**Hand-over after the customer visit: motorized curtain driver for round rods**

The customer sells smart-home devices to tenants and older people who can't drill, and have no socket by the window. They want a small battery device that hangs on an existing curtain rod, between the first two rings, and opens and closes the curtain. Plan for 200,000 a year at a factory cost of about 16 euros.

What it meets at home:
- Round rods of 15 to 40 mm, up to 3 m long. Many are telescopic, with a step of about 1 mm in diameter.
- Curtains of up to 15 kg on rings. We pulled some with a spring scale: 15 to 30 N.
- Direct sun, house dust, up to 45 °C.

What they ask for:
- The full 3 m in 90 seconds with the heaviest curtain, even on a nearly empty battery.
- Two months between charges at one opening and one closing a day.
- Charging by USB-C, 5 V 1 A. Their solar panel has a keyed oval plug, which needs a well of 23.6 x 12.4 mm round the port.
- No more than 45 dB(A) at 1 m; it runs in bedrooms at dawn.
- People will still pull the curtain by hand. That must work and break nothing.
- One person fits it without tools, with rod and curtain left up.
- On the rod it takes up at most 90 mm of length and 80 mm from front to back. On the thickest rod it is at most 270 mm tall overall.
- At most 470 g, as thin rods sag.
- The housing round the battery in a UL 94 V-0 grade.

They will sell it white. Processes and suppliers are open.

**Design reasoning**

## What 30 N of drag means

The device must push the first ring with 30 N. I allow 4 N for its own rolling, so the drive must give 34 N at the rod. At a rubber friction of 0.7 that takes 34 / 0.7 = 49 N of pressure on the rod, on every size from 15 to 40 mm. The device itself weighs about 4 N, so weight can't supply the grip.

## Gripping a rod that is already up

| Option | Result |
|---|---|
| Driven wheel on top, device hanging from it | 4 N x 0.7 = 3 N of push; fails |
| Motor at the rod's end with a cord | Needs fixing to the wall; fails |
| Wheel below, clamp set by a screw | Must be set for each rod, and has no travel for a telescopic step |
| **Wheel below, sprung idlers above** | Grip doesn't depend on weight, and the arms follow the rod |

One idler unit above the wheel would let the body pitch along the rod when the ring pushes back. I use two claws, 53.6 mm apart, one on each side of the wheel. With claws 26 mm wide, the device takes up 79.6 mm of rod.

Each claw is an upturned V with two rollers, their axes at 44°. Between the thinnest and the thickest rod, the contact moves from 16 to 28 mm from the apex; the rollers cover 11.4 to 31.4 mm. The claw rises by 1 + 1/cos 44° = 2.39 mm per mm of rod radius, or 30 mm over the range. The arms slide 38 mm.

A long spring on each arm gives 32 N drawn in and 52 N drawn out. Less the weight, the tyre is pressed on with about 2 x 33 - 4 = 62 N on the thinnest rod and 93 N on the thickest.

## Arms that hook over from one side

The arm is one 4 mm wire that rises on the room side only, so the claw can be hung over the rod between two rings. The wire's end is also the front roller's axle.

- Clamping: 52 N x 35 mm / 6.3 mm³ = 290 MPa in the bow.
- Pushing, on a 40 mm rod, with the ring bearing at the claw's apex: 30 N x 113 mm / 6.3 mm³ = 540 MPa at the guide.
- A fast pull by hand, until the tyre slips at up to 65 N: 1,170 MPa at the same place. A 3.5 mm wire would see 1,750 MPa there, and could bend for good.

This calls for spring-hard wire. It also leans by 6 mm or more when pushing (FL³/3EI for a straight wire; the bow adds to it), which adds to the body's lean and stays open (see the check).

The wire turns 9° each way in its slider, so the claw squares itself on the rod. The windows in the slider's stem end in the round of the wire's bore, which leaves 0.9 mm of wall; square ends would leave 0.07 mm at their corners.

## Fitting without tools

Arm, spring and claw form a module with a pod that clips to the main unit. The pod's top tab hooks in, the pod swings home through 5°, and two sprung catches click. The clamp load goes up through the pod's bulge into the roof of a bay in the main unit, so the catches only keep the pod from swinging out.

## A gear train that a hand can turn

The tyre is 30 mm across, so 34 N needs 0.51 N m. A brushed motor gives 6 mN m at 1.35 A. At 70 % efficiency the ratio must be at least 0.51 / (0.006 x 0.7) = 121.

| Option | Result |
|---|---|
| Self-locking worm | A hand must drag the locked tyre at 43 to 65 N on every pull |
| **Bevel pair and spur gears** | Can be driven backwards; more pieces |

The train is 10:27 bevel, 12:50, 12:50, then 12:32 through an idler: 125:1. It gives 0.52 N m, and 0.64 N m at the driver's current limit of 1.66 A.

At that peak the output tooth carries 0.64 / 0.008 = 80 N. On 3.6 mm of width this is about 120 MPa, so the last gears are steel. The fast gears are nylon and acetal, which are cheap and quiet. The tyre's shaft runs in two 4 x 8 x 3 ball bearings. The rear one sees about 100 N: half the clamp load, and across it most of the tooth force with half the push.

The motor stands upright above the cell. This uses height, which we have, at the price of the bevel pair.

## Keeping noise and grease in

Two frame halves hold the whole drive, which touches the shells only through four silicone cups. Two acetal shrouds round the tyre keep grease off it and dust off the gears.

## Battery, boards and leads

With the heaviest curtain, 3 m takes about a minute at 1.35 A, or 22.5 mAh. Two runs a day use 45 mAh, so one 18650 cell of 3,350 mAh lasts 74 days before standby. It stands between the two pod bays, which leave 19 mm for its 18.6 mm.

The main board lies behind the cell. Four plugged leads serve cell, port, motor and sensor; no two plugs are alike, and no lead crosses a joint. The controller finds the curtain's end by the rise in motor current, and a magnet stuck under the rod resets its count.

## Pieces at 200,000 a year

| Pieces | Material | Process and what it asks |
|---|---|---|
| Shells, pods, covers | PC-ABS V0 | Injection moulded; 0.6° draft on ribs, slides for cross holes |
| Claw halves | PBT-GF30 V0 | Moulded, welded by ultrasound; ridges on the seam |
| Gear frames | PA6-GF30 | Moulded; bearing and pin seats on one core |
| Motor pinion, second cluster | acetal | Moulded |
| First cluster | PA6 | Moulded; runs against acetal |
| Third cluster, output gear | 42CrMo4 | Metal injection moulded, hardened |
| Idler | sintered steel | Pressed; a flat wheel suits two punches |
| Wheel shaft | C10C | Cold headed hexagon, ground journals |
| Hub and tyre | PA6-GF30, EPDM | Moulded onto the shaft in turn |
| Rollers | acetal, TPE | Two shots |
| Slider, catches | acetal | Moulded |
| Wire arms | stainless 301 | Bent in one plane, cross-drilled |
| Motor plate | DC01 | Stamped |
| Isolators | silicone | Pressed |

Motor, cell, bearings, bronze bushes, pins, plugs and screws are bought.

## Assembly and service

1. Stack pins, gears, wheel and motor in the rear frame half; close it with the front half and four screws.
2. Lay button, boards, port and drive in the rear shell. Plug in the leads, the cell last, and close the front shell.
3. Weld each claw shut round its rollers and wire. Build each slider, spring and bush as a cartridge. Lay it in the pod, push in the wire, pin it and screw on the cover.
4. Clip on the pods.

The four case screws lie under the pods, so the cell can be reached with a screwdriver. The claws are welded; a worn roller means a new hook module.

## Check against the brief

| Target | Verdict |
|---|---|
| Rods of 15 to 40 mm | Met; on a 40 mm rod the arm has about 3 mm left, but only 1 mm while a pod's tab is being hooked in |
| 1 mm step | Arms follow with 1.2 mm; climbing it to be tested |
| 30 N on the ring | Not met yet; 0.52 / 0.015 - 4 = 31 N at the rated torque, a thin margin. The body also leans on its sprung arms as it pushes. With the ring at the apex on a 40 mm rod, the arms must differ by 30 x 61 / 26.8 = 68 N; their springs differ by 20 N at most, so the trailing arm runs to its stop. A link that makes both arms rise together, or a lower face for the ring, must be added |
| 3 m in 90 s | 49 s at 3.6 V, 64 s at 3.0 V, before losses in the driver; to be tested |
| Two months | 74 days before standby; to be tested |
| USB-C, solar plug | Met for the port: the charger takes 0.6 A of the 1 A. The well is 23.6 x 12.4 mm at its mouth, but draft narrows it to 23.4 x 12.2 mm at the ledge, so it must be drawn 0.2 mm larger; fit and keys to be tested with the panel's plug |
| 45 dB(A) | To be tested; the bevel pair is the risk, with the motor at 5,000 to 7,000 rpm at 3.6 V |
| Pulling by hand | Missed on thick rods. On a fast pull the tyre slips only at up to 65 N; on a 40 mm rod this puts 65 x 113 / 6.3 = 1,170 MPa into the wire, which leaves little or no margin against bending for good. It also loads the train with 0.98 N m, where the second cluster's acetal pinion is the weak tooth. Before release, a slipping clutch between gears and wheel must cap the drag. Its slip torque, above the drive's 0.64 N m and well below 0.98 N m, its wear and its room beside the wheel have to be worked out; the model doesn't have it yet |
| No tools, curtain left up | To be tested; it needs no tools and the curtain stays up, but each pod takes a pull of about 50 N on a 40 mm rod, which older users may not manage; a lever, or a latch that holds the arm drawn out, has to be worked out for them |
| 90 mm along the rod, 80 mm deep | Met: 79.6 and 71 mm |
| 270 mm tall | Met: 237 mm on a 40 mm rod |
| 470 g | Not shown yet: budget 386 g, piece by piece nearer 425 g, which is too close for an estimate; samples must be weighed |
| V-0 | Open: shells, port surround and button are of a V-0 grade, but its listing must cover 1.1 mm, where the bay walls are thinnest; the small clear PC window needs a V-0 grade too |
| Sun, dust, 45 °C | To be tested; the slot round the tyre has no seal. In the sun the cell can pass 45 °C, the usual limit for charging, so solar charging has to be worked out; the white PC-ABS must be UV-stable |
| 16 euros | Not costed; served by the brushed motor, plastic fast gears, sintered idler and single cell |

Two more risks are mine. The claws carry the clamp load for years, so creep needs a long test. PBT is also harder to weld on seam ridges than an amorphous plastic; if trial welds fail, the seam needs a shear joint.

design.py (build123d, millimetres) builds the pieces and their assembly, and ends with product, the parts list, where each made piece names the folder of its shop programs. Its other words: bodies: what moves as one, the first standing still; joins: how the copies of a body hold; joints: a tree, each at 0 in the pose drawn; stops: copies that meet at the end of a range; couples: gears, screws, belts and cables; followers: pushed along until they touch; springs: their two ends; cables: drawn only; order: each copy with the way it comes from, and how far; show: about six seconds of the product at work; stands: false if it is held, hung or bolted down; beside: lies by the product; yearly: how many are made in a year; spec: the ratings, loads, sizes and flows of such a product; drives: what moves each axis. Part 1 of 3:

FILE: design.py
"""Curtain robot for round rods: a main unit with one driven wheel, and two hook modules that clamp it under the rod."""
import functools
import math
from bisect import bisect
from itertools import accumulate

from build123d import *


SIDES = (-1, 1)
FRONT, REAR = SIDES
DRAFT = 0.6  # degrees, on ribs, bosses and pockets
PLAY = 0.15  # between mouldings that slide

# Main unit, outside
HALF_X, HALF_Y, WALL = 21, 25.5, 2
NECK_X, NECK_TAPER, NECK_N, FACE_N = 18.4, 0.7, 2.9, 7  # half width without the pod seats; how square the section is
CROWN_Z, CROWN_H, CROWN_N = 171.3, 29, {FRONT: 2.7, REAR: 3.3}
BASE_H, BASE_N = 25, 2.8
SKIN_SLOPE = 0.012  # draft of the skin, from the seam
SEAT_Y, SEAT_Z, SEAT_END, SEAT_N = 18.8, (6.5, 138), 20, 2.6  # the flat that a pod lies on
SEAT_SLOPE, FLARE = 0.027, 2
RIM_X, RIM_Y, RIM_R, RIM_WALL, RIM_Z = 14.2, {FRONT: 14, REAR: 17}, {FRONT: 8, REAR: 6}, 1.2, (165, 169.5)
DECK_Z = (167.4, 168.5)
HOOD_X, HOOD_Z, HOOD_TAPER = {FRONT: 1.9, REAR: 2.6}, {FRONT: 170.3, REAR: 171.4}, 0.7
LIP_Z, LIP_H = (141, 166), 1.2
BAY_X, BAY_Y, BAY_Z, BAY_ROOF = (9.5, 11.1), 15.5, 8.5, (74.4, 76.4)
LEDGE_Y, LEDGE_CHAMFER = 16.5, 0.7  # the edge that the catches hook behind
TONGUE_L, TONGUE_H, CASE_SCREW_Y = 8, 7, 4.3
CASE_SCREWS = ((BAY_X[0] + WALL - 0.25, 21), (HALF_X - 0.15, 103))  # x of the head and z, under the pods
PILOT_D, BOSS_D = 1.6, 4.4  # for thread-forming screws of 2
BUTTON_Z, BUTTON_D, BUTTON_SEAT = 62, 9, 22.6
BUTTON_GAP, SWITCH_TRAVEL, BUTTON_T = 0.3, 0.3, 1.5  # the gap over the switch takes up the tolerances
BUTTON_TRAVEL = BUTTON_GAP + SWITCH_TRAVEL
BUTTON_SPRING_D, BUTTON_SPRING_WIRE = 5.4, 0.35
RESET_Y, RESET_D = 15.9, 1.2
WINDOW_X, WINDOW_Y = 3.5, (11.3, 12.7)

# Charging port
SURROUND_X, SURROUND_Y, SURROUND_R, SURROUND_TOP = 13, (-7.6, 11.3), 7.2, 7.4
FLANGE_Z, FLANGE_W = (5, 6.2), 1
PORT_Y, WELL, WELL_TOP = 3.9, (23.6, 12.4), 6.2
USB_SHELL, USB_MOUTH, USB_H = (8.94, 3.16), (8.34, 2.56), 6.5  # USB Type-C receptacle

# Cell and boards
CELL_D, CELL_Y, CELL_Z = 18.6, -10.9, (9.5, 78.5)  # 18650 with its protection board and sleeve
CELL_BAY = (CELL_Z[0] - 1, CELL_Z[1] + 0.1)  # for packs of 68 to 70
PAD, PAD_Z, END_PAD, PAD_R = (8, 36, 4.5), 46, (12, 12, 1.5), 1  # the cell squeezes them by about 30 %
BOARD_T, SMALL_BOARD_T, BOARD_HOLE, BOARD_PLAY = 1, 0.8, 2.2, 0.1
BOARD_X, BOARD_HEAD_X, BOARD_Y, BOARD_Z = 9.2, 12.5, 15, (24, 100)  # above the bays it is wider, to cool the charger
BOARD_SCREWS_Z, BOARD_PROPS_Z = (*(BUTTON_Z + side * 9.6 for side in SIDES), 96), (44, 66)  # a screw on each side of the button takes the finger's push
CRADLE_X = 5.5  # the rear shell's upper cradle passes through notches in the board
PORT_BOARD_Y, PORT_LEAD_Y, PORT_BOARD_Z = (-0.3, 18.3), 0.9, WELL_TOP + 0.1 + USB_H
JST = {"XH": (2.5, 2.45, 5.75, 7, 9.8, 3), "PH": (2, 1.95, 4.5, 6, 8, 2), "ZH": (1.5, 1.5, 3.5, 4.5, 5.6, 1)}  # pitch, end, depth, height, height with the plug, amperes
SOCKETS = {"cell": (3.9, 66.6, "XH"), "sensor": (-5.2, 66.6, "ZH"), "port": (3.9, 57.8, "PH"), "motor": (0, 44.5, "PH")}  # x, z, series; no two are alike
LEADS = {"cell": ("GND", "NTC", "VBAT"), "sensor": ("GND", "HOME", "+3V0"), "port": ("GND", "RESET", "LED", "VBUS"),
         "motor": ("GND", "ENC_B", "MOTOR_2", "MOTOR_1", "ENC_A", "+3V0")}  # the cores from -X to +X, at both ends
SWITCH_W, SWITCH_H, PLUNGER_H = 6, 3.4, 4.3  # tact switch 6 x 6
SENSOR_X, SENSOR_Z, SENSOR_SCREW, SENSOR_PEG, SENSOR_LEAD = 10, (151, 162), (7.4, 154.6), (-7.4, 158), (-6.5, 152.8)
CORE_D, CORE_PITCH, PAD_ROW_PITCH, CLIP_X, CLIP_Y, CLIPS_Z = 0.9, 1.1, 2, -7, -18.5, (119, 135)  # the clips hold the sensor's lead
BUTTON_SPRING_Y = (BOARD_Y + BOARD_T + SWITCH_H, HALF_Y - BUTTON_T)
ENCODER_D, ENCODER_GAP, ENCODER_LEAD_Y, MAGNET_D, MAGNET_H = 22, 0.5, 8.2, 7, 1.5
ROD_MAGNET, ROD_MAGNET_AT = (20, 10, 3), (-22, 42)  # comes loose with the robot, and is stuck under the rod where the curtain is shut

# Drive
WHEEL_Z, WHEEL_D, WHEEL_Y = 158, 30, (-10.5, 10.5)
HUB_D, HUB_RIM, HUB_WEB, HUB_BOSS_D = 24.4, 1.6, 2, 8
SHROUD_GAP, SHROUD_T, SHROUD_X, SHROUD_TOP = 0.5, 0.8, 14.4, 166.4  # two cups round the tyre keep grease off it, and dust off the gears
SHROUD_Y, SHROUD_LUG_Z, SHROUD_LUG_L = WHEEL_Y[1] + SHROUD_GAP + SHROUD_T, (145.4, 146.4), 3
SHAFT_D, SHAFT_AF, HEX_PLAY = 4, 4.6, 0.15  # the output gear slips onto the hexagon as headed
BEARING_D, BEARING_W, BEARING_PLAY = 8, 3, 0.02  # MR84; the outer rings, whose load stands still, slip into their seats
MODULE, SHIFT, BACKLASH, PRESSURE_ANGLE = 0.5, 0.3, 0.1, 20
PINION_T, GEAR_T, MOTOR_PINION_T, BEVEL_T, OUTPUT_T = 12, 50, 10, 27, 32
BEVEL_TOE, BEVEL_BACK = 0.7, -4.6
UPPER_PIN_Z = WHEEL_Z - MODULE * (OUTPUT_T + GEAR_T) / 2
LOWER_PIN_Z = UPPER_PIN_Z - MODULE * (PINION_T + GEAR_T) / 2
PIN_D, PIN_L, RUNNING, TIGHT = 3, 40, 0.12, 0.04
PIN_BORE = PIN_D + 0.03  # the hardened gears sit on their pins with retaining compound; no torque passes there
BUSH_D, BUSH_L = 5, 5
THRUST_Y = {FRONT: -15.2, REAR: 15.9}  # the faces that the gears run between
SECOND_GEAR_Y, THIRD_GEAR_Y, OUTPUT_Y = (-14.95, -12.15), (8.3, 11.75), (12.15, THRUST_Y[REAR] - PLAY)
GEAR_HUB_D, FIRST_LAND_Y, SECOND_LAND_Y = 7.4, -10, 8.4
WEB_HOLES, WEB_HOLE_D, WEB_HOLE_R = 5, 5.5, 7  # lighten the two steel wheels
MOTOR_D, MOTOR_L, MOTOR_Z, MOTOR_BOSS_D, MOTOR_SHAFT_D, MOTOR_SCREW_X = 24.4, 30.8, 113.2, 6.4, 2, 8.5  # 370 size
MOTOR_Y = THIRD_GEAR_Y[0] - 0.4 - MOTOR_D / 2  # the third wheel passes behind the motor
MOTOR_TIP_Z, PINION_Z, MOTOR_FLAT, MOTOR_THREAD_L, MOTOR_REAR_BOSS = 118.4, 114.85, 0.5, 2, 1.3
PLATE, PLATE_T, PLATE_R, RAIL_X = (26.5, 18), 1.52, 1.2, 12.45
FRAME_X, FRAME_WALL, FRAME_Z = 14.8, 1.4, (107.3, 148.1)
FRAME_SCREWS, FRAME_EAR_D = ((14.6, 109.6), (13.7, (UPPER_PIN_Z + LOWER_PIN_Z) / 2)), 4.7
FRAME_PILOT, PEG_D = (15.2, 120), 1.6
ISOLATOR_Z, ISOLATOR_D, ISOLATOR_BORE, ISOLATOR_Y = (112.6, 147), 7, 5, (18.6, 23)  # as fitted; so thin that the full push moves the tyre 0.6 at most
ISOLATOR_END, SQUEEZE = 0.8, 0.2
ENCODER_Z = MOTOR_Z - MOTOR_L - ENCODER_GAP
MAGNET_Z = MOTOR_Z - MOTOR_L - MOTOR_REAR_BOSS - 0.2 - MAGNET_H
FRAME_Y = {side: y + side * (0.2 + FRAME_WALL) for side, y in THRUST_Y.items()}
EAR_END_Y = {side: y - side for side, y in FRAME_Y.items()}  # ears and screw heads keep clear of the shells, in which the frame floats

# Pod: rows of x, half width, bottom, top, and the lengths of the two round ends
POD_ROWS = [(20.3, 18.8, 6.5, 138.3, 20, 20), (23.3, 18.5, 7.4, 136.3, 20, 20), (26, 17.7, 8.9, 133.3, 20, 19), (28.8, 16.1, 11.3, 130.6, 19.5, 18),
            (31, 13.9, 13.9, 128.4, 18.5, 17), (32.9, 10.6, 17.8, 124.8, 17, 16), (34.1, 6.6, 22.9, 119.8, 14, 13), (34.65, 3.2, 27.5, 115, 10, 10),
            (34.8, 0.8, 31, 111.5, 5, 5)]
POD_WALL, POD_RIM_X, POD_SWING = 1.8, HALF_X + PLAY, 5
COVER_T, COVER_ROW = 1.2, (16.6, 9.5, 133.8, 17.5, 17.5)
COVER_RIB_Y, COVER_RIB_T, COVER_RIB_H, COVER_RIB_END = 9, 1.2, 3, 131.4
COVER_X = POD_RIM_X + COVER_T
BULGE_ROWS = [(POD_RIM_X, 15, 10.6, 74.6), (15.4, 14.8, 10.8, 74.5), (11.7, 11.8, 13.6, 74.4)]  # x, half width, bottom, top
COVER_SCREWS = ((POD_RIM_X, 12.5, 123.5), (POD_RIM_X - 0.6, 9, 46.5))
TAB_Y, TAB_Z, TAB_T, TAB_DROP, TAB_SLOPE = 3.7, 133.6, 2.8, 2, 35
PANEL_Z, PANEL_GAP, DIMPLE_Z, DIMPLE_D, DIMPLE_DEPTH = (83, 96), 3.6, 25, 6, 0.25
OPENING_D, OPENING_FLOOR, POD_EDGE_R = 9.6, (121.6, 123), 0.4
DISH_R, DISH_AT = 12, (31.9, 0, 139)  # makes the opening's mouth oval, so that the wire's knee sinks into it
TAB_PAD_X, TAB_PAD_Z = COVER_X + 0.9, (OPENING_FLOOR[1] + 0.4, COVER_RIB_END)  # behind the tab, which bears the spring while the pod is hooked in
RAIL_Y, RAIL_TOP = (6.5, 7.8), 110
CATCH_Z, CATCH_H, CATCH_X, CATCH_R, CATCH_TRAVEL = 61.75, 22.4, (13.2, 28.2), 6.8, 1.8
CATCH_Y, PAD_Y, PAD_SLOPE, PAD_GROOVES, PAD_PITCH = (13.8, 16.2), 20, 13, 6, 1
NOSE_Y, TOOTH_X, TOOTH_Y = 15.2, (14, 18.2), 17.7  # a bevel at the nose, then a ramp of 22 degrees
EAR_Y, EAR_H, LEG_X, LEG_Z, CENTRE_RIB = 15.1, 2, 19.4, (2.3, 3.7), 0.7
TOE_X, TOE_Y = 14.2, 4  # toes and ears stop a catch on both sides of its spring, so that it stands square
GUIDE_Z = (LEG_Z[1] + PLAY, LEG_Z[1] + PLAY + 1.1)
CATCH_SPRING_D, CATCH_SPRING_WIRE, CATCH_SPRING_X, PIP_L = 4, 0.45, 15.2, 8

# Arm
ARM_X, TOE_IN = 26.8, 9
DRAW_IN, STROKE = 3, 35  # down to the stop, and up; a rod of 15 lifts the claw by 2, one of 40 by 32, and rubber and wire give 3
STEM_D, STEM_RING, STEM_WINDOWS, WIRE_PLAY = 6.2, 5, 10, 0.2
PRONG_Y, PRONG_T, PRONG_TOP = (2.4, 5), 3, CATCH_Z - GUIDE_Z[1] - STROKE
FOOT_BOTTOM, FOOT_TOP, FOOT_X, SEAT_T = PRONG_TOP - PRONG_T, 29, ARM_X - COVER_X - 0.05, 2
STOP_Z = FOOT_BOTTOM - DRAW_IN
SPRING_D, SPRING_WIRE = 8.8, 1
SPRING_SEAT_Z, WING_Y, WING_X = OPENING_FLOOR[0] - 2.4, 7.2, 3.2  # the guide bush
LUG_W, LUG_R, LUG_Z = 2.4, SPRING_D / 2 - SPRING_WIRE, OPENING_FLOOR[1] + DRAW_IN + 0.3  # they hold bush and spring on the slider until it lies in the pod
STEM_TOP = LUG_Z + 1.2
WIRE_D, KNEE_Z, KNEE_R, WIRE_SLOPE, BOW_R = 4, 135.3, 5.2, 27, 15
WIRE_Z = FOOT_BOTTOM + 2.4  # the wire runs right through the slider, and bears the push of the curtain's ring on the claw
KEY_D, SLIDER_KEY_L, CLAW_KEY_L, KEY_Z, KEY_S = 1.5, 8, 16, FOOT_TOP - 3.4, 35.6  # hardened pins across the wire, in the slider and in the claw
KEY_GRIP = 0.06  # over the knurl in their middle

# Claw: s runs down a leg from the apex of the rollers' axes, t out of it, u across it
APEX_Y, APEX_Z, LEG_ANGLE = 1.6, 201.8, 44
CLAW_U, CLAW_TIP, CLAW_END, CLAW_ROLL, CLAW_N = 13, 40.6, 12.5, 3, 2.3
CLAW_TOP, CLAW_BOTTOM, CLAW_CROWN_R, CLAW_CROTCH_R = (4.9, 4.5), (-5.6, -3.9), (9.8, 16), (7, 9.2)  # in the middle and at the side
CLAW_WALL, CLAW_RIM, CLAW_LEDGE, CLAW_EDGE_R = 1.5, 1.4, 3.2, (0.4, 1.2)
WINDOW_S, WINDOW_U, WINDOW_ARCH, WINDOW_EDGE_R, CROSS_WALL = (10.9, 31.9), 9.7, 1.6, 0.4, 2.5
NOSE_S, NOSE_D = 44.3, 7.3
AXLE_S, AXLE_WAY = (9.3, 33.3), 55  # the rear axle goes in from below, at this angle to the seam's normal
COVER_TAB_S, COVER_TAB_T, COVER_TAB_U = (22, 27), (2, 3), 12  # trap the cover between the halves
RIDGE_W, RIDGE_H = 0.5, 0.3  # energy directors, which melt into the left half
ROLLER_D, ROLLER_L, ROLLER_RIBS, ROLLER_HUB_D, ROLLER_GROOVE = 18.4, 20, 48, 14.6, 0.25
SPOKES, SPOKE_T, SPOKE_R, SPOKE_SUNK = 6, 0.8, 0.4, 2  # in the roller's hollow hub, they carry its rim wherever the rod bears


# Features that many pieces share

def sin(angle):
    return math.sin(math.radians(angle))


def cos(angle):
    return math.cos(math.radians(angle))


def tan(angle):
    return math.tan(math.radians(angle))


def both(half):
    return -half, half


def about(middle, width):
    return middle - width / 2, middle + width / 2


def handed(side, span):
    return tuple(side * v for v in span)


def drawn(axis, root, tip, outline, draft=DRAFT):
    """An outline (y, z for axis "x"; x, z for "y"; x, y for "z") drawn along that axis; it narrows from root to tip."""
    plane = {"x": Plane.YZ.offset(root), "y": Plane.XZ.offset(-root), "z": Plane.XY.offset(root)}[axis]
    way = Vector(*(math.copysign(k == axis, tip - root) for k in "xyz"))
    with BuildPart() as feature:
        extrude(plane * outline, abs(tip - root), dir=way, taper=draft)
    return feature.part


def oblong(a, b, radius=0, corners=None):
    """A rectangle over the spans a and b; corners(x, y) picks the ones that are rounded."""
    with BuildSketch() as sketch:
        with Locations((sum(a) / 2, sum(b) / 2)):
            Rectangle(abs(a[1] - a[0]), abs(b[1] - b[0]))
        if radius:
            fillet([v for v in sketch.vertices() if not corners or corners(v.X, v.Y)], radius)
    return sketch.face()


def polygon(*points):
    with BuildSketch() as sketch:
        with BuildLine():
            Polyline(*points, close=True)
        make_face()
    return sketch.face()


def rib(axis, root, tip, a, b, radius=0, draft=DRAFT):
    return drawn(axis, root, tip, oblong(a, b, radius), draft)


def block(x, y, z):
    return rib("z", *z, x, y, draft=0)


def boss(axis, root, tip, at, d, draft=DRAFT):
    with BuildSketch() as sketch:
        with Locations(at):
            Circle(d / 2)
    return drawn(axis, root, tip, sketch.face(), draft)


def pin(axis, start, end, at, d):
    return boss(axis, start, end, at, d, 0)


def turned(*profile):
    """A profile of radius and height, revolved about Z."""
    with BuildPart() as feature:
        revolve(Plane.XZ * polygon(*profile), Axis.Z)
    return feature.part


def tube(outside, inside, start, end):
    return turned((inside / 2, start), (outside / 2, start), (outside / 2, end), (inside / 2, end))


def bore(d, start, end, lead_in=0.2):
    """A hole along Z with a chamfer at both mouths."""
    return turned((0, start), (d / 2 + lead_in, start), (d / 2, start + lead_in), (d / 2, end - lead_in), (d / 2 + lead_in, end), (0, end))


def drafted_bore(d, start, land, end, lead_in=0.2):
    """A hole along Z that fits over the span land, and widens from there to both mouths."""
    low, high = (d / 2 + tan(DRAFT) * run for run in (land[0] - start, end - land[1]))
    return turned((0, start), (low + lead_in, start), (low, start + lead_in), (d / 2, land[0]), (d / 2, land[1]), (high, end - lead_in), (high + lead_in, end), (0, end))


def inward(side, x, y, z):
    """The place of a screw that goes in along X from that side."""
    return Location((side * x, y, z), (0, side * 90, 0))


def countersink(depth):
    """For a countersunk screw of 2, with room for its driver."""
    return turned((0, 3), (2.05, 3), (2.05, 0.05), (1.1, -0.9), (1.1, -depth), (0, -depth))


def quarter(n, count):
    """Points of a quarter oval from (0, 1) to (1, 0); n is 2 for a circle and more for a fuller one."""
    rays = [(sin(90 * k / count), abs(cos(90 * k / count))) for k in range(count + 1)]
    return [(a / (size := (a ** n + b ** n) ** (1 / n)), b / size) for a, b in rays]


# Main unit

def spaced(points, count, crowding):
    run = [0, *accumulate((b - a).length for a, b in zip(points, points[1:]))]
    spots = [(bisect(run, s := run[-1] * (k / count) ** crowding) - 1, s) for k in range(count)]
    return [points[i] + (points[i + 1] - points[i]) * ((s - run[i]) / (run[i + 1] - run[i])) for i, s in spots] + points[-1:]


@functools.cache
def half_body(side, wall=0):
    """The front or rear half of the main unit, or what lies wall under its skin: a pill that flares out to the two pod seats.
    It is lofted through sections that run from one seat's edge over the face to the other's, and fan round both ends."""
    depth, crown_h, base_h, shoulder = HALF_Y - wall, CROWN_H - wall, BASE_H - wall, CROWN_Z - CROWN_H

    def pill(y, z):
        up, down = max(z - shoulder, 0) / crown_h, max(BASE_H - z, 0) / base_h
        n = CROWN_N[side] if up else BASE_N
        out = min(((y / depth) ** n + (up + down) ** n) ** (1 / n) + SKIN_SLOPE * (up + down) * y / depth * (1 - y / depth), 1)
        return (NECK_X - wall - NECK_TAPER * up * (2 - up) - SKIN_SLOPE * y) * (1 - out ** FACE_N) ** (1 / NECK_N)

    def section(seat, ridge):
        flare, fine = HALF_X - wall - SEAT_SLOPE * seat[0] - pill(*seat), []
        for t in (1 - (1 - k / 200) ** NECK_N for k in range(200)):
            y, z = (s + (r - s) * t for s, r in zip(seat, ridge))
            fine.append(Vector(pill(y, z) + flare * math.exp(-math.dist(seat, (y, z)) / FLARE) * (1 - t ** 4), side * y, z))
        right = spaced([*fine, Vector(0, side * ridge[0], ridge[1])], 14, 1.25)
        points = right + [Vector(-p.X, p.Y, p.Z) for p in right[-2::-1]]
        return Wire([Edge.make_spline(points, parameters=list(range(len(points))))])

    seat_y, seat_end, low, high = SEAT_Y - wall / 2, SEAT_END - wall / 2, SEAT_Z[0] + SEAT_END, SEAT_Z[1] - SEAT_END
    straight = (0.04, 0.1, 0.2, 0.35, 0.5, 0.65, 0.8, 0.9, 0.96)
    seats = [*((seat_y * a, low - seat_end * b) for a, b in quarter(SEAT_N, 10)), *((seat_y, low + f * (high - low)) for f in straight),
             *((seat_y * a, high + seat_end * b) for a, b in quarter(SEAT_N, 12)[::-1])]
    ridges = [*((depth * a, BASE_H - base_h * b) for a, b in quarter(BASE_N, 10)), *((depth, BASE_H + f * (shoulder - BASE_H)) for f in straight),
              *((depth * a, shoulder + crown_h * b) for a, b in quarter(CROWN_N[side], 12)[::-1])]
    skin = Shell.make_loft([section(s, r) for s, r in zip(seats, ridges)]).face()
    seam = skin.edges().filter_by(lambda e: e.bounding_box().size.Y < 0.01)
    rims = [e for e in skin.edges() if e not in seam]
    chords = [Edge.make_line(e @ 0, e @ 1) for e in rims]
    return Solid(Shell([skin, Face(Wire([*seam, *chords])), *(Face(Wire(pair)) for pair in zip(rims, chords))])).fix()


def rim_outline(side, inset):
    half, end = RIM_X - inset, RIM_Y[side] - inset
    return oblong(both(half), (-side * 2, side * end), RIM_R[side] - inset, lambda x, y: side * y > 0)


@functools.cache
def shell_body(side):
    """The half body with its crown cut flat, and the raised rim round the wheel."""
    with BuildPart() as rim:
        add(drawn("z", RIM_Z[1] + 0.2, RIM_Z[0], rim_outline(side, 0), -14))
        add(rib("y", 0, side * HALF_Y, both(HALF_X), (RIM_Z[0] - 1, RIM_Z[1]), draft=1.2), mode=Mode.INTERSECT)
        add(half_body(side, 0.3).moved(Pos(0, 0, 4)), mode=Mode.INTERSECT)
    with BuildPart() as body:
        add(half_body(side))
        add(block(both(HALF_Y), both(HALF_Y), (DECK_Z[1] + 0.3, CROWN_Z + 1)), mode=Mode.SUBTRACT)
        add(rim.part)
    return body.part


@functools.cache
def shell_room(side, wall=WALL):
    with BuildPart() as room:
        add(half_body(side, wall))
        add(rib("y", 0, side * 30, both(30), (-10, DECK_Z[0] + (WALL - wall) / 2)), mode=Mode.INTERSECT)
    return room.part


def surround_outline(grow=0):
    return oblong(both(SURROUND_X + grow), (SURROUND_Y[0] - grow, SURROUND_Y[1] + grow), SURROUND_R + grow)


def bulge_outline(half, bottom, top):
    return oblong(both(half), (bottom, top), 0.83 * half, lambda y, z: z < CATCH_Z)


def tab_outline(hand, x, rise):
    """A slanted band over the span x, between two heights above the top of a pod's tab."""
    return polygon(*((hand * x[i], TAB_Z + (POD_RIM_X - x[i]) * tan(TAB_SLOPE) + rise[k]) for i, k in ((0, 0), (1, 0), (1, 1), (0, 1))))


def hood_outline(side, bottom, inset=0):
    """The front hood is a wedge that widens to its top, the rear one an arch."""
    half, top = HOOD_X[side] - inset, HOOD_Z[side] - inset
    if side == REAR:
        return oblong(both(half), (bottom, top), half - 0.5, lambda x, z: z > DECK_Z[1])
    right = [(half - HOOD_TAPER, bottom), (half - HOOD_TAPER, DECK_Z[1] + 0.3), (half, top)]
    return polygon(*right, *((-x, z) for x, z in right[::-1]))


@functools.cache
def deck_opening(side):
    """The shallow tray inside the rim and the slot round the wheel, less the hood that stands beside the wheel."""
    wheel_end = WHEEL_Y[side > 0] + side * 0.5
    with BuildPart() as opening:
        add(drawn("z", DECK_Z[1], CROWN_Z + 3, rim_outline(side, RIM_WALL), 0))
        add(rib("y", -side, side * HALF_Y, both(HALF_Y), (DECK_Z[1], CROWN_Z + 3)), mode=Mode.INTERSECT)
        add(boss("y", -side, wheel_end, (0, WHEEL_Z), WHEEL_D + 1.4))
        add(drawn("y", side * RIM_Y[side], wheel_end + side * 0.1, hood_outline(side, DECK_Z[0])), mode=Mode.SUBTRACT)
    return opening.part


@functools.cache
def shell_notches(side):
    """Openings that run out at the seam: the pod bays, the slots for the pods' tabs, the tongues' notches."""
    notches, edge_x = [], HALF_X - SEAT_SLOPE * LEDGE_Y
    for hand in SIDES:
        wall_x = handed(hand, (HALF_X - 5, HALF_X + 3))
        with BuildPart() as bay:
            add(drawn("x", *wall_x, bulge_outline(BAY_Y, BAY_Z, CATCH_Z), 0))
            add(rib("y", -side, side * LEDGE_Y, wall_x, (CATCH_Z - CATCH_H / 2 - 0.6, BAY_ROOF[0] + 0.7)))
            lead_in = ((edge_x - 2 * LEDGE_CHAMFER, LEDGE_Y - LEDGE_CHAMFER), (edge_x + LEDGE_CHAMFER, LEDGE_Y - LEDGE_CHAMFER), (edge_x + LEDGE_CHAMFER, LEDGE_Y + 2 * LEDGE_CHAMFER))
            add(drawn("z", *about(CATCH_Z, CATCH_H), polygon(*((hand * x, side * y) for x, y in lead_in)), 0))
        notches += [bay.part, drawn("y", -side, side * (TAB_Y + 0.3), tab_outline(hand, (HALF_X - 3, HALF_X + 1), (-TAB_T - 0.15, 0.25)))]
        if side == REAR:
            notches.append(rib("y", -1, TONGUE_L + 0.1, wall_x, about(CASE_SCREWS[1][1], TONGUE_H + 0.2)))
    return notches


@functools.cache
def port_notch(side):
    """Room for the port surround, its flange and the indicator window."""
    with BuildPart() as notch:
        add(drawn("z", -3, SURROUND_TOP + 0.1, surround_outline(0.1), 0))
        add(drawn("z", FLANGE_Z[0] - 0.1, FLANGE_Z[1] + 0.1, surround_outline(FLANGE_W + 0.1), 0))
        if side == REAR:
            add(block(both(WINDOW_X), (PORT_Y, WINDOW_Y[1]), (-3, FLANGE_Z[0])))
    return notch.part


def port_board_slot(hand):
    """At its end it takes a board of the greatest thickness; its mouth is flared."""
    (low, high), end = about(PORT_BOARD_Z + BOARD_T / 2, BOARD_T + BOARD_PLAY), PORT_BOARD_Y[1] + 0.1
    lean = (end - 1) * tan(DRAFT)
    outline = polygon((-1, low - 0.9), (1, low - lean), (end, low), (end, high), (1, high + lean), (-1, high + 0.9))
    return drawn("x", *handed(hand, (BOARD_X - 2, BAY_X[0] + 0.1)), outline, 0)


def cell_stop(z, way, tip):
    """A rib across the cell's end, with a ramp that leads the cell in."""
    lean = (HALF_Y + tip) * tan(DRAFT)
    ramp = polygon((-HALF_Y, z - way * lean / 2), (tip - 1.6, z + way * lean / 2), (tip, z + way * 0.8), (tip, z + way * 1.3), (-HALF_Y, z + way * (1.3 + lean)))
    return drawn("x", *both(5), ramp, 0) & rib("y", -HALF_Y, tip, both(4), about(z, 8))


@functools.cache
def shell_ribs(side):
    """Bay walls, isolator sockets and what holds cell and boards; they end within the wall."""
    root, cell = side * HALF_Y, pin("z", 0, CELL_Z[1], (0, CELL_Y), CELL_D + 0.1)
    with BuildPart() as ribs:
        for hand in SIDES:
            add(rib("y", root, 0, handed(hand, BAY_X), (-1, BAY_ROOF[1])))
            add(rib("y", root, 0, handed(hand, (BAY_X[0], HALF_X + 1)), BAY_ROOF))
        for z in ISOLATOR_Z:
            add(boss("y", root, side * (ISOLATOR_Y[0] + 1.6), (0, z), ISOLATOR_D + 2.6))
            add(boss("y", side * ISOLATOR_Y[1], side * ISOLATOR_Y[0], (0, z), ISOLATOR_D, -DRAFT), mode=Mode.SUBTRACT)
        if side == FRONT:
            add([rib("y", root, 0, handed(hand, (BAY_X[0], BAY_X[0] + WALL)), about(CASE_SCREWS[0][1], TONGUE_H + 1)) for hand in SIDES])
            add([cell_stop(CELL_BAY[0], -1, CELL_Y + 1), cell_stop(CELL_BAY[1], 1, CELL_Y - 3.5)])
            for z in (PAD_Z - 22, PAD_Z + 22):
                add(rib("y", root, CELL_Y - 4, both(BAY_X[0] + 1), about(z, 1.4)) - pin("z", 0, CELL_Z[1], (0, CELL_Y - 0.3), CELL_D + 0.1))
        else:
            for z in BOARD_SCREWS_Z:
                add(boss("y", root, BOARD_Y + BOARD_T, (0, z), BOSS_D + 0.2))
                add(pin("y", BOARD_Y, BOARD_Y + 7, (0, z), PILOT_D), mode=Mode.SUBTRACT)
            add(boss("y", root, BUTTON_SEAT, (0, BUTTON_Z), BUTTON_D + 3))
            for hand in SIDES:
                rail_x = handed(hand, (BOARD_X - 1.1, BAY_X[0] + 1))
                add([rib("y", root, BOARD_Y + BOARD_T + 0.1, rail_x, about(z, 1.2)) for z in BOARD_PROPS_Z])  # against the plugs' push
                add(rib("y", root, 0, rail_x, (PORT_BOARD_Z - 1.6, PORT_BOARD_Z + BOARD_T + 1.7)))
                add(port_board_slot(hand), mode=Mode.SUBTRACT)
                add(rib("y", -1, TONGUE_L + 0.1, handed(hand, (BAY_X[0] - 1, BAY_X[1] + 1)), about(CASE_SCREWS[0][1], TONGUE_H + 0.2)), mode=Mode.SUBTRACT)
        add(half_body(side, 1), mode=Mode.INTERSECT)
    if side == FRONT:
        return ribs.solids()
    with BuildPart() as posts:
        for hand in SIDES:
            add(rib("y", root, CELL_Y + 6, handed(hand, (3.7, BAY_X[0] + 0.35)), about(CASE_SCREWS[0][1], 4.3)))
            add(rib("y", root, CELL_Y + 6, handed(hand, (CRADLE_X, BAY_X[0] + 0.35)), BAY_ROOF))
            add(rib("y", root, 0.5, handed(hand, (BOARD_HEAD_X + 1.2, HALF_X - WALL + 0.3)), about(CASE_SCREWS[1][1], 4.3)))
        add(cell, mode=Mode.SUBTRACT)
        add(half_body(side, 0.9).fuse(block(both(HALF_X), (-HALF_Y, 0), (0, CROWN_Z))), mode=Mode.INTERSECT)
    return [*ribs.solids(), *posts.solids()]


def tongues():
    """On the front shell; the case screws go through them into the rear shell."""
    (low_x, low_z), (high_x, high_z) = CASE_SCREWS
    return [rib("y", 0, TONGUE_L, handed(hand, x), about(z, TONGUE_H))
            for hand in SIDES for x, z in (((BAY_X[0] + 0.27, low_x - 0.02), low_z), ((HALF_X - WALL + 0.1, high_x + 0.05), high_z))]


def seam_band(outer, inner, height):
    """A strip along the neck's seam between two depths under the skin, standing toward the front."""
    seam_face = lambda wall: half_body(REAR, wall).faces().sort_by(Axis.Y)[0]
    with BuildPart() as band:
        extrude(seam_face(outer), height, dir=(0, -1, 0))
        extrude(seam_face(inner), height, dir=(0, -1, 0), mode=Mode.SUBTRACT)
        add(block(both(HALF_X), both(HALF_Y), (LIP_Z[0] - height + LIP_H, LIP_Z[1] + height - LIP_H)), mode=Mode.INTERSECT)
    return band.solids()


def rebates():
    return seam_band(0.95, WALL + 1, LIP_H + 0.2)


def lips():
    return seam_band(1.05, WALL - 0.05, LIP_H)


def case_screw_places():
    return [inward(hand, x, CASE_SCREW_Y, z) for x, z in CASE_SCREWS for hand in SIDES]


def case_screw_holes(side):
    hole = countersink(2.2) if side == FRONT else pin("z", 3, -6.5, (0, 0), PILOT_D)
    return [place * hole for place in case_screw_places()]


def rear_holes():
    """The pairing button's opening, the dimple in the rear hood, and room round the output gear."""
    return [pin("y", BUTTON_SEAT - 1, HALF_Y + 1, (0, BUTTON_Z), BUTTON_D), pin("y", RIM_Y[REAR] - 2, HALF_Y, (0, HOOD_Z[REAR] - 1.7), 1.6),
            boss("y", sum(OUTPUT_Y) / 2, OUTPUT_Y[1] + 0.5, (0, WHEEL_Z), MODULE * OUTPUT_T + 2.6)]


def reset_hole():
    return pin("z", -1, FLANGE_Z[1], (0, RESET_Y), RESET_D)


def hood(side):
    """Beside the wheel; the rear one covers the output gear."""
    return drawn("y", side * (RIM_Y[side] - RIM_WALL), WHEEL_Y[side > 0] + side * 0.6, hood_outline(side, DECK_Z[1] - 0.5, 0.02))


def shell(side):
    with BuildPart() as part:
        add(shell_body(side))
        add(shell_room(side), mode=Mode.SUBTRACT)
        add([deck_opening(side), *shell_notches(side)], mode=Mode.SUBTRACT)
        add([*shell_ribs(side), hood(side)])
        add(port_notch(side), mode=Mode.SUBTRACT)
        if side == FRONT:
            add(tongues())
            add(rebates(), mode=Mode.SUBTRACT)
        else:
            add(lips())
            add([*rear_holes(), reset_hole()], mode=Mode.SUBTRACT)
        add(case_screw_holes(side), mode=Mode.SUBTRACT)
    return part.part


def make_front_shell():
    return shell(FRONT)


def make_rear_shell():
    return shell(REAR)


@functools.cache
def base_dome():
    """What lies above the underside of the main unit, near the port."""
    with BuildPart() as dome:
        add([half_body(FRONT), half_body(REAR)])
        add(block(both(SURROUND_X + 3), both(RESET_Y), (-1, PORT_BOARD_Z)), mode=Mode.INTERSECT)
    return dome.part


def usb_outline(size):
    return oblong(both(size[0] / 2), both(size[1] / 2), size[1] / 2 - 0.05)


def make_port_surround():
    well_x, well_y = both(WELL[0] / 2), about(PORT_Y, WELL[1])
    with BuildPart() as part:
        add(drawn("z", FLANGE_Z[0], -1, surround_outline()))
        add(base_dome(), mode=Mode.INTERSECT)
        add(drawn("z", *FLANGE_Z, surround_outline(FLANGE_W), 0))
        add(drawn("z", FLANGE_Z[1], SURROUND_TOP, surround_outline(), 0))
        add(block(both(WINDOW_X + 0.1), (SURROUND_Y[1], HALF_Y), FLANGE_Z), mode=Mode.SUBTRACT)
        # The well, with a ledge all round and two keys for the solar panel's plug
        add(rib("z", -1, WELL_TOP - 1.5, well_x, well_y, WELL[1] / 2 - 0.1, 1), mode=Mode.SUBTRACT)
        add(rib("z", 0, WELL_TOP, both(WELL[0] / 2 - 0.6), about(PORT_Y, WELL[1] - 1.6), WELL[1] / 2 - 0.9, 1), mode=Mode.SUBTRACT)
        add([boss("z", WELL_TOP + 0.5, 3, (0, PORT_Y + side * (WELL[1] / 2 - 0.7)), 1.7) for side in SIDES])
        add(Pos(0, PORT_Y) * drawn("z", 0, SURROUND_TOP, usb_outline([v + 0.16 for v in USB_SHELL]), 0), mode=Mode.SUBTRACT)
        add(rib("z", SURROUND_TOP, 1.8, both(7.5), (SURROUND_Y[0] + 1.4, well_y[0] - 1.3), 1), mode=Mode.SUBTRACT)  # cored out
    return part.part


def make_indicator_window():
    """A clear blade that carries the LED's light down; its ears rest inside the rear shell."""
    top, ear_z = PORT_BOARD_Z - 2.3, (FLANGE_Z[0] - 1.4, FLANGE_Z[0] - 0.2)
    with BuildPart() as part:
        add(block(both(WINDOW_X), WINDOW_Y, (0, top)))
        add(base_dome(), mode=Mode.INTERSECT)
        add(block(both(WINDOW_X + 1), (WINDOW_Y[0] + 0.1, WINDOW_Y[1]), ear_z))
    return part.part


def make_pairing_button():
    """Along Z from the seat of its flange."""
    face, stem = HALF_Y - BUTTON_SEAT, BOARD_Y + BOARD_T + PLUNGER_H + BUTTON_GAP - BUTTON_SEAT
    r = BUTTON_D / 2 - PLAY
    with BuildPart() as part:
        add(turned((0, stem), (1.1, stem), (1.2, face - BUTTON_T), (r - 1.2, face - BUTTON_T), (r - 1.15, -1), (r + 1.2, -1), (r + 1.2, 0), (r, 0), (r - 0.04, face - 0.3),
                   (r - 0.3, face - 0.1), (0.6, face), (0.4, face - 0.3), (0, face - 0.3)))
    return part.part


def make_button_spring():
    with BuildPart() as part:
        add(tube(BUTTON_SPRING_D, BUTTON_SPRING_D - 2 * BUTTON_SPRING_WIRE, 0, BUTTON_SPRING_Y[1] - BUTTON_SPRING_Y[0]))
    return part.part


def foam_pad(size):
    with BuildPart() as part:
        with BuildSketch():
            RectangleRounded(*size[:2], PAD_R)
        extrude(amount=size[2])
    return part.part


def make_cell_pad():
    return foam_pad(PAD)


def make_end_pad():
    return foam_pad(END_PAD)


# Boards; each lies in XY with its parts on top

def make_main_board():
    """Its y is the robot's z."""
    with BuildPart() as part:
        with BuildSketch():
            add([oblong(both(BOARD_X), BOARD_Z, 1), oblong(both(BOARD_HEAD_X), (BAY_ROOF[1] + 0.4, BOARD_Z[1]), 1)])
            add([oblong(handed(hand, (CRADLE_X - 0.2, BOARD_X + 2)), (BAY_ROOF[0] - 0.2, BAY_ROOF[1] + 0.4), 0.8) for hand in SIDES], mode=Mode.SUBTRACT)
            with Locations([(0, z) for z in BOARD_SCREWS_Z]):
                Circle(BOARD_HOLE / 2, mode=Mode.SUBTRACT)
        extrude(amount=BOARD_T)
    return part.part


def make_port_board():
    with BuildPart() as part:
        extrude(oblong(both(BOARD_X), PORT_BOARD_Y, 1), BOARD_T)
    return part.part


def make_encoder_board():
    with BuildPart() as part:
        with BuildSketch():
            Circle(ENCODER_D / 2)
            Circle(MOTOR_BOSS_D / 2 + 0.1, mode=Mode.SUBTRACT)
            with Locations([(hand * MOTOR_SCREW_X, 0) for hand in SIDES]):
                Circle(0.8, mode=Mode.SUBTRACT)
        extrude(amount=SMALL_BOARD_T)
    return part.part


def make_sensor_board():
    """Its y is the robot's z."""
    with BuildPart() as part:
        with BuildSketch() as outline:
            add(oblong(both(SENSOR_X), SENSOR_Z))
            chamfer(outline.vertices().group_by(Axis.Y)[-1], 2)
            with Locations(SENSOR_SCREW):
                Circle(BOARD_HOLE / 2, mode=Mode.SUBTRACT)
            with Locations(SENSOR_PEG):
                Circle(PEG_D / 2 + 0.1, mode=Mode.SUBTRACT)
        extrude(amount=SMALL_BOARD_T)
    return part.part


# Gears, along Z; z is the robot's y

def flank(teeth, module, shift):
    """Radius and half thickness (degrees) of a tooth at its root, and at the start, middle and tip of its involute."""
    pitch, involute = module * teeth / 2, lambda angle: math.tan(angle) - angle
    base, root, tip = pitch * cos(PRESSURE_ANGLE), pitch - (1.25 - shift) * module, pitch + (1 + shift) * module
    at_base = (math.pi / 2 + 2 * shift * tan(PRESSURE_ANGLE)) / teeth - BACKLASH / 4 / pitch + involute(math.radians(PRESSURE_ANGLE))
    start = max(base, root + 0.1)
    return [(r, math.degrees(at_base - involute(math.acos(min(base / r, 1))))) for r in (root, start, (start + tip) / 2, tip)]


def spur_outline(teeth):
    """Pinions and the output gear have a tooth on Y, the large gears a gap."""
    large = teeth == GEAR_T
    half = flank(teeth, MODULE, -SHIFT if large else SHIFT)
    pitch = 360 / teeth
    rise, fall = ([Vector(r * cos(w), way * r * sin(w)) for r, w in half] for way in SIDES)
    tooth = [Edge.make_line(*rise[:2]), Edge.make_three_point_arc(*rise[1:]), Edge.make_line(rise[3], fall[3]), Edge.make_three_point_arc(*fall[:0:-1]),
             Edge.make_line(fall[1], fall[0]), Edge.make_line(fall[0], rise[0].rotate(Axis.Z, pitch))]
    return Face(Wire([edge.rotate(Axis.Z, 90 + pitch * (k + large / 2)) for k in range(teeth) for edge in tooth]))


def spur(teeth, start, end):
    return drawn("z", start, end, spur_outline(teeth), 0)


def web_holes(start, end):
    return [pin("z", start, end, (WEB_HOLE_R * sin(a), WEB_HOLE_R * cos(a)), WEB_HOLE_D) for a in range(0, 360, 360 // WEB_HOLES)]


def bevel(teeth, mate, shift, back, first_gap):
    """A straight bevel gear under its apex at the origin."""
    cone = math.degrees(math.atan2(teeth, mate))
    heel, up = Vector(MODULE * teeth / 2, 0, -MODULE * mate / 2), Vector(cos(cone), 0, sin(cone))
    virtual = teeth / cos(cone)
    half = flank(virtual, MODULE, shift)
    spot = lambda r, angle: heel + up * (r * cos(angle) - MODULE * virtual / 2) + Vector(0, r * sin(angle), 0)

    def gap(size):
        a, b = ([spot(r, way * (180 / virtual - w)) * size for r, w in half] for way in SIDES)
        return Wire([Edge.make_line(*a[:2]), Edge.make_three_point_arc(*a[1:]), Edge.make_line(a[3], a[3] + up), Edge.make_line(a[3] + up, b[3] + up),
                     Edge.make_line(b[3] + up, b[3]), Edge.make_three_point_arc(*b[:0:-1]), Edge.make_line(b[1], b[0]), Edge.make_line(b[0], a[0])])

    tip, root = spot(half[3][0], 0), spot(half[0][0] - 0.15, 0) * BEVEL_TOE
    cutter = Solid.make_loft([gap(1.25), gap(0.6)], ruled=True)
    with BuildPart() as gear:
        add(turned((0, back), (tip.X, back), (tip.X, tip.Z), (tip.X * BEVEL_TOE, tip.Z * BEVEL_TOE), (root.X, root.Z), (0, root.Z)))
        add([cutter.rotate(Axis.Z, first_gap + 360 * k / teeth) for k in range(teeth)], mode=Mode.SUBTRACT)
    return gear.part


def motor_flat(start, end):
    """What the D-cut takes off the motor's shaft."""
    return block((MOTOR_SHAFT_D / 2 - MOTOR_FLAT, MOTOR_SHAFT_D), both(MOTOR_SHAFT_D), (start, end))


def make_motor_pinion():
    """The flat drives it, and the teeth's thrust keeps it on the flat's shoulder."""
    back, nose = PINION_Z - LOWER_PIN_Z, MOTOR_TIP_Z - LOWER_PIN_Z
    with BuildPart() as part:
        add(bevel(MOTOR_PINION_T, BEVEL_T, SHIFT, back, 180 / MOTOR_PINION_T - 90))
        add(bore(MOTOR_SHAFT_D - TIGHT, back, nose) - motor_flat(back, nose), mode=Mode.SUBTRACT)
    return part.part


def make_first_cluster():
    start, end, shoulder = THRUST_Y[FRONT] + PLAY, THIRD_GEAR_Y[0] - PLAY, SECOND_GEAR_Y[1] + 0.5
    with BuildPart() as part:
        add(Pos(0, 0, MOTOR_Y) * bevel(BEVEL_T, MOTOR_PINION_T, -SHIFT, BEVEL_BACK, 90))
        add(boss("z", MOTOR_Y + BEVEL_BACK, shoulder, (0, 0), GEAR_HUB_D + 0.1, 1))
        add(spur(PINION_T, start, shoulder))
        add(boss("z", MOTOR_Y + BEVEL_BACK + 1, end, (0, 0), PIN_D + 3, 1))
        add(drafted_bore(PIN_D + RUNNING, start, about(FIRST_LAND_Y, 5.6), end), mode=Mode.SUBTRACT)
    return part.part


def make_second_cluster():
    """It runs on its own bore under the pinion, and on a bush under the wheel."""
    start, end, shoulder = THRUST_Y[FRONT] + PLAY, OUTPUT_Y[0] - PLAY, THIRD_GEAR_Y[0] - 0.4
    with BuildPart() as part:
        add(spur(GEAR_T, *SECOND_GEAR_Y))
        add([turned((GEAR_HUB_D / 2 + 0.4, z), (GEAR_HUB_D / 2 + 0.9, z - side * 0.5), (9.5, z - side * 0.5), (10, z)) for side, z in zip(SIDES, SECOND_GEAR_Y)], mode=Mode.SUBTRACT)
        add(pin("z", start, SECOND_GEAR_Y[0], (0, 0), GEAR_HUB_D))
        add(boss("z", shoulder, SECOND_GEAR_Y[1], (0, 0), GEAR_HUB_D - 0.05, -DRAFT))
        add(spur(PINION_T, shoulder, end))
        add(drafted_bore(PIN_D + RUNNING, start, about(SECOND_LAND_Y, 5.6), end), mode=Mode.SUBTRACT)
        add(Pos(0, 0, start) * ring_seat(BUSH_D - TIGHT, BUSH_L, PIN_D), mode=Mode.SUBTRACT)
    return part.part


def make_third_cluster():
    with BuildPart() as part:
        add(spur(GEAR_T, *THIRD_GEAR_Y))
        add(spur(PINION_T, THIRD_GEAR_Y[1], OUTPUT_Y[1]))
        add([bore(PIN_BORE, THIRD_GEAR_Y[0], OUTPUT_Y[1]), *web_holes(*THIRD_GEAR_Y)], mode=Mode.SUBTRACT)
    return part.part


def make_idler():
    with BuildPart() as part:
        add(spur(GEAR_T, *OUTPUT_Y))
        add([bore(PIN_BORE, *OUTPUT_Y), *web_holes(*OUTPUT_Y)], mode=Mode.SUBTRACT)
    return part.part

def hexagon(across_flats, start, end):
    with BuildPart() as feature:
        with BuildSketch(Plane.XY.offset(start)):
            RegularPolygon(across_flats / 2, 6, major_radius=False)
        extrude(amount=end - start)
    return feature.part


def make_output_gear():
    with BuildPart() as part:
        add(spur(OUTPUT_T, *OUTPUT_Y))
        add(hexagon(SHAFT_AF + HEX_PLAY, *OUTPUT_Y), mode=Mode.SUBTRACT)
    return part.part


SHAFT_Y = (THRUST_Y[FRONT], THRUST_Y[FRONT] + BEARING_W, THRUST_Y[REAR], THRUST_Y[REAR] + BEARING_W)


def make_wheel_shaft():
    with BuildPart() as part:
        add(pin("z", SHAFT_Y[0], SHAFT_Y[3], (0, 0), SHAFT_D))
        chamfer(part.edges().filter_by(GeomType.CIRCLE), 0.3)
        add(hexagon(SHAFT_AF, *SHAFT_Y[1:3]))
    return part.part


def hub_rim():
    middle, r = sum(WHEEL_Y) / 2, HUB_D / 2
    return [(r - 0.15, WHEEL_Y[0]), (r, middle), (r - 0.15, WHEEL_Y[1])]


def make_wheel_hub():
    middle, r = sum(WHEEL_Y) / 2, HUB_D / 2
    with BuildPart() as part:
        add(turned((0, WHEEL_Y[0]), *hub_rim(), (0, WHEEL_Y[1])))
        for side, face, end in zip(SIDES, WHEEL_Y, (SHAFT_Y[1] + PLAY, OUTPUT_Y[0] - 0.05)):
            web = middle + side * HUB_WEB / 2
            add(boss("z", face, web, (0, 0), HUB_D - 2 * HUB_RIM, 1), mode=Mode.SUBTRACT)
            add(boss("z", web, end, (0, 0), HUB_BOSS_D + 0.2, 1))
            spoke = rib("z", web, face - side * 1.5, both(r - 1), both(0.65))
            add([spoke.rotate(Axis.Z, angle) for angle in (0, 60, 120)])
        add(hexagon(SHAFT_AF, SHAFT_Y[0], SHAFT_Y[3]), mode=Mode.SUBTRACT)
    return part.part


def make_tyre():
    with BuildPart() as part:
        add(turned(*hub_rim(), (WHEEL_D / 2, WHEEL_Y[1]), (WHEEL_D / 2, WHEEL_Y[0])))
        fillet(part.edges().filter_by(GeomType.CIRCLE).group_by(SortBy.RADIUS)[-1], 0.5)
    return part.part


def make_shroud():
    """The rear cup; the front one is the same. Its rails lie between the walls of a gear frame, its lugs in their notches."""
    inner, floor = WHEEL_D + 2 * SHROUD_GAP, SHROUD_Y - SHROUD_T
    rim_z = WHEEL_Z - math.sqrt((inner / 2 + SHROUD_T) ** 2 - SHROUD_X ** 2)
    right = [(SHROUD_X + 2, UPPER_PIN_Z), (SHROUD_X + 2, rim_z), (SHROUD_X - 0.6, rim_z + 0.8), (SHROUD_X - 3, SHROUD_TOP - 3.4), (SHROUD_X - 8.4, SHROUD_TOP)]
    with BuildPart() as part:
        add(boss("y", SHROUD_Y, 0, (0, WHEEL_Z), inner + 2 * SHROUD_T, -DRAFT))
        add(drawn("y", 0, SHROUD_Y, polygon(*right, *((-x, z) for x, z in right[::-1])), 0), mode=Mode.INTERSECT)
        for hand in SIDES:
            add(rib("y", SHROUD_Y - 0.3, 0, handed(hand, (SHROUD_X - 5, FRAME_X - FRAME_WALL - 0.25)), SHROUD_LUG_Z, draft=-DRAFT))
            add(block(handed(hand, (SHROUD_X - 3, FRAME_X)), (0, SHROUD_LUG_L), SHROUD_LUG_Z))
        add([boss("y", floor, 0, (0, WHEEL_Z), inner, -DRAFT), pin("y", 0, SHROUD_Y, (0, WHEEL_Z), HUB_BOSS_D + 0.8)], mode=Mode.SUBTRACT)
        add(block(both(HALF_X), (0, floor), (rim_z + 0.8, SHROUD_TOP)), mode=Mode.SUBTRACT)
    return part.part


def make_motor_plate():
    with BuildPart() as part:
        with BuildSketch():
            RectangleRounded(*PLATE, PLATE_R)
            Circle(MOTOR_BOSS_D / 2 + 0.05, mode=Mode.SUBTRACT)
            with Locations([(hand * MOTOR_SCREW_X, 0) for hand in SIDES]):
                Circle(1.6, mode=Mode.SUBTRACT)
        extrude(amount=PLATE_T)
    return part.part


PIN_Y = about(sum(THRUST_Y.values()) / 2, PIN_L)


def ring_seat(d, depth, opening):
    """With a lead-in, and a shoulder round the opening in its floor; what runs against the ring keeps it in."""
    r = d / 2
    return turned((0, -1), (r + 0.3, -1), (r + 0.3, 0), (r, 0.3), (r, depth), (opening / 2, depth), (opening / 2, depth + 2), (0, depth + 2))


def peg(length):
    """Along Z, with a chamfered tip."""
    r = PEG_D / 2
    return turned((0, 0), (r, 0), (r - 0.03, length - 0.4), (r - 0.35, length), (0, length))


def peg_hole(depth):
    """Along Z, with a lead-in."""
    r = PEG_D / 2 + 0.03
    return turned((0, 0), (r + 0.3, 0), (r, 0.3), (r, depth), (0, depth))


def motor_notch(top, grow=0):
    """Round the motor, and open toward the joint face of the frame."""
    r = MOTOR_D / 2 + 0.15 + grow
    with BuildPart() as notch:
        add(pin("z", FRAME_Z[0] - 30, top, (0, MOTOR_Y), 2 * r))
        add(drawn("z", FRAME_Z[0] - 30, top, polygon((-r, MOTOR_Y), (r, MOTOR_Y), (r + 0.05, 0), (-r - 0.05, 0)), 0))
    return notch.part


def frame_shoulder(side, inset=0):
    """The outline of the plate that carries a wheel bearing."""
    right = [(FRAME_X - 0.3 - inset, FRAME_Z[1] - 2), (FRAME_X - 0.3 - inset, FRAME_Z[1] - 0.2), (SENSOR_X + (side == REAR) * 1.2 - inset, SENSOR_PEG[1] + 2),
             (BEARING_D / 2 + 1.4 - inset, WHEEL_Z + BEARING_D / 2 + 1.5)]
    return polygon(*right, *((-x, z) for x, z in right[::-1]))


def gear_frame(side):
    outer, inner, thrust = FRAME_Y[side], FRAME_Y[side] - side * FRAME_WALL, THRUST_Y[side]
    seat = SHAFT_Y[:2][::-1] if side == FRONT else SHAFT_Y[2:]  # the bearing's mouth and floor
    boss_d, peg_end, plate_end = BEARING_D + 2.8, side * (ISOLATOR_Y[1] - ISOLATOR_END), MOTOR_Y + side * (PLATE[1] / 2 + 0.03)
    cheek = side * (SHROUD_Y + 0.1)
    with BuildPart() as part:
        add(drawn("y", 0, outer, oblong(both(FRAME_X), (FRAME_Z[0], FRAME_Z[1] + 1), 1, lambda x, z: z < MOTOR_Z)))
        add(rib("y", 0, outer, both(HALF_X), (FRAME_Z[1] - 0.2, WHEEL_Z)), mode=Mode.SUBTRACT)
        add(rib("y", 0, inner, both(FRAME_X - FRAME_WALL), (FRAME_Z[0] + FRAME_WALL - 0.1, WHEEL_Z + WHEEL_D / 2)), mode=Mode.SUBTRACT)
        add(drawn("y", inner, outer, frame_shoulder(side)))
        # Flanges stiffen the shoulder and close the gears' room against the shroud
        add((drawn("y", inner, cheek, frame_shoulder(side)) - drawn("y", inner, cheek, frame_shoulder(side, FRAME_WALL), -DRAFT)) & block(both(HALF_X), both(HALF_Y), (FRAME_Z[1] - 1, SENSOR_PEG[1] + 2)))
        # Bearing seat; its floor touches the outer ring only
        add(boss("y", inner, seat[0], (0, WHEEL_Z), boss_d))
        if side == REAR:
            add(boss("y", outer, seat[1] + 0.9, (0, WHEEL_Z), boss_d, 12))
        add(Pos(0, seat[0], WHEEL_Z) * Rot(-90 * side, 0, 0) * ring_seat(BEARING_D + BEARING_PLAY, BEARING_W, 6.4), mode=Mode.SUBTRACT)
        # Seats of the bushes, a light press fit
        for z in (LOWER_PIN_Z, UPPER_PIN_Z):
            add([boss("y", inner, thrust, (0, z), BUSH_D + 2.6), boss("y", outer, thrust + side * (BUSH_L + 0.9), (0, z), BUSH_D + 2.6)])
            add(Pos(0, thrust, z) * Rot(-90 * side, 0, 0) * ring_seat(BUSH_D - TIGHT, BUSH_L, PIN_D - 0.6), mode=Mode.SUBTRACT)
        if side == FRONT:
            add(pin("z", FRAME_Z[0] + 0.18, MOTOR_Z + FRAME_WALL, (0, MOTOR_Y), MOTOR_D + 0.3 + 2 * FRAME_WALL) & block(both(HALF_X), (-HALF_Y, inner), FRAME_Z))
        # Pegs for the isolators
        for z in ISOLATOR_Z:
            add([boss("y", outer, side * ISOLATOR_Y[0], (0, z), ISOLATOR_BORE + 1.2), boss("y", peg_end, outer, (0, z), ISOLATOR_BORE, -DRAFT)])
            add(boss("y", peg_end, side * (ISOLATOR_Y[0] - 0.4), (0, z), ISOLATOR_BORE - 2.4), mode=Mode.SUBTRACT)
        for hand in SIDES:
            # Slot of the motor plate, and notch for the shroud's lug
            add(rib("y", inner, 0, handed(hand, (RAIL_X - 0.15, FRAME_X - 1)), (MOTOR_Z - 1.3, MOTOR_Z + PLATE_T + 1.3)))
            add(rib("y", plate_end, 0, handed(hand, (RAIL_X - 1, PLATE[0] / 2 + 0.03)), (MOTOR_Z, MOTOR_Z + PLATE_T + 0.03), draft=-DRAFT), mode=Mode.SUBTRACT)
            add(rib("y", side * (SHROUD_LUG_L + 0.05), 0, handed(hand, (FRAME_X - 2, FRAME_X + 1)), (SHROUD_LUG_Z[0] - 0.02, SHROUD_LUG_Z[1] + 0.02), draft=-2), mode=Mode.SUBTRACT)
            # Screw ears and pilots
            inside = block(both(FRAME_X - FRAME_WALL / 2), both(HALF_Y), (FRAME_Z[0] + FRAME_WALL / 2, WHEEL_Z))
            for at in ((hand * x, z) for x, z in FRAME_SCREWS):
                add([boss("y", 0, outer, at, FRAME_EAR_D) - inside, boss("y", outer, 0, at, FRAME_EAR_D) & inside])
                add([pin("y", EAR_END_Y[side], outer, at, FRAME_EAR_D - 0.1), boss("y", 0, outer, at, 2.66) if side == FRONT else pin("y", 0, 8, at, 1.9)], mode=Mode.SUBTRACT)
            pilot = (hand * FRAME_PILOT[0], FRAME_PILOT[1])
            add(boss("y", 0, side * 4, pilot, PEG_D + 2))
            if side == REAR:
                add(facing_front(0, pilot[1], pilot[0]) * peg(2.4))
            else:
                add(facing_front(0, pilot[1], pilot[0]) * peg_hole(2.8), mode=Mode.SUBTRACT)
        add(motor_notch(MOTOR_Z + 0.05) & block(both(HALF_X), handed(side, (0, HALF_Y)), FRAME_Z), mode=Mode.SUBTRACT)
        if side == FRONT:
            add([boss("y", inner, cheek, SENSOR_SCREW, BOSS_D), facing_front(outer, SENSOR_PEG[1], SENSOR_PEG[0]) * peg(1.4)])
            add(pin("y", outer, cheek, SENSOR_SCREW, PILOT_D), mode=Mode.SUBTRACT)
            jaw_x = CORE_PITCH + CORE_D / 2 + 0.65
            add([rib("y", outer, CLIP_Y - 1.2, about(CLIP_X + hand * jaw_x, 1.2), about(z, 3)) for z in CLIPS_Z for hand in SIDES])
    return part.part


def make_front_gear_frame():
    return gear_frame(FRONT)


def make_rear_gear_frame():
    return gear_frame(REAR)


def make_isolator():
    """Peg and socket squeeze its wall and its end by a sixth to a fifth."""
    length = ISOLATOR_Y[1] - ISOLATOR_Y[0]
    with BuildPart() as part:
        add(pin("z", 0, length + SQUEEZE, (0, 0), ISOLATOR_D + SQUEEZE))
        chamfer(part.edges().sort_by(Axis.Z)[-1], 0.5)
        add(pin("z", 0, length - ISOLATOR_END, (0, 0), ISOLATOR_BORE - SQUEEZE), mode=Mode.SUBTRACT)
    return part.part
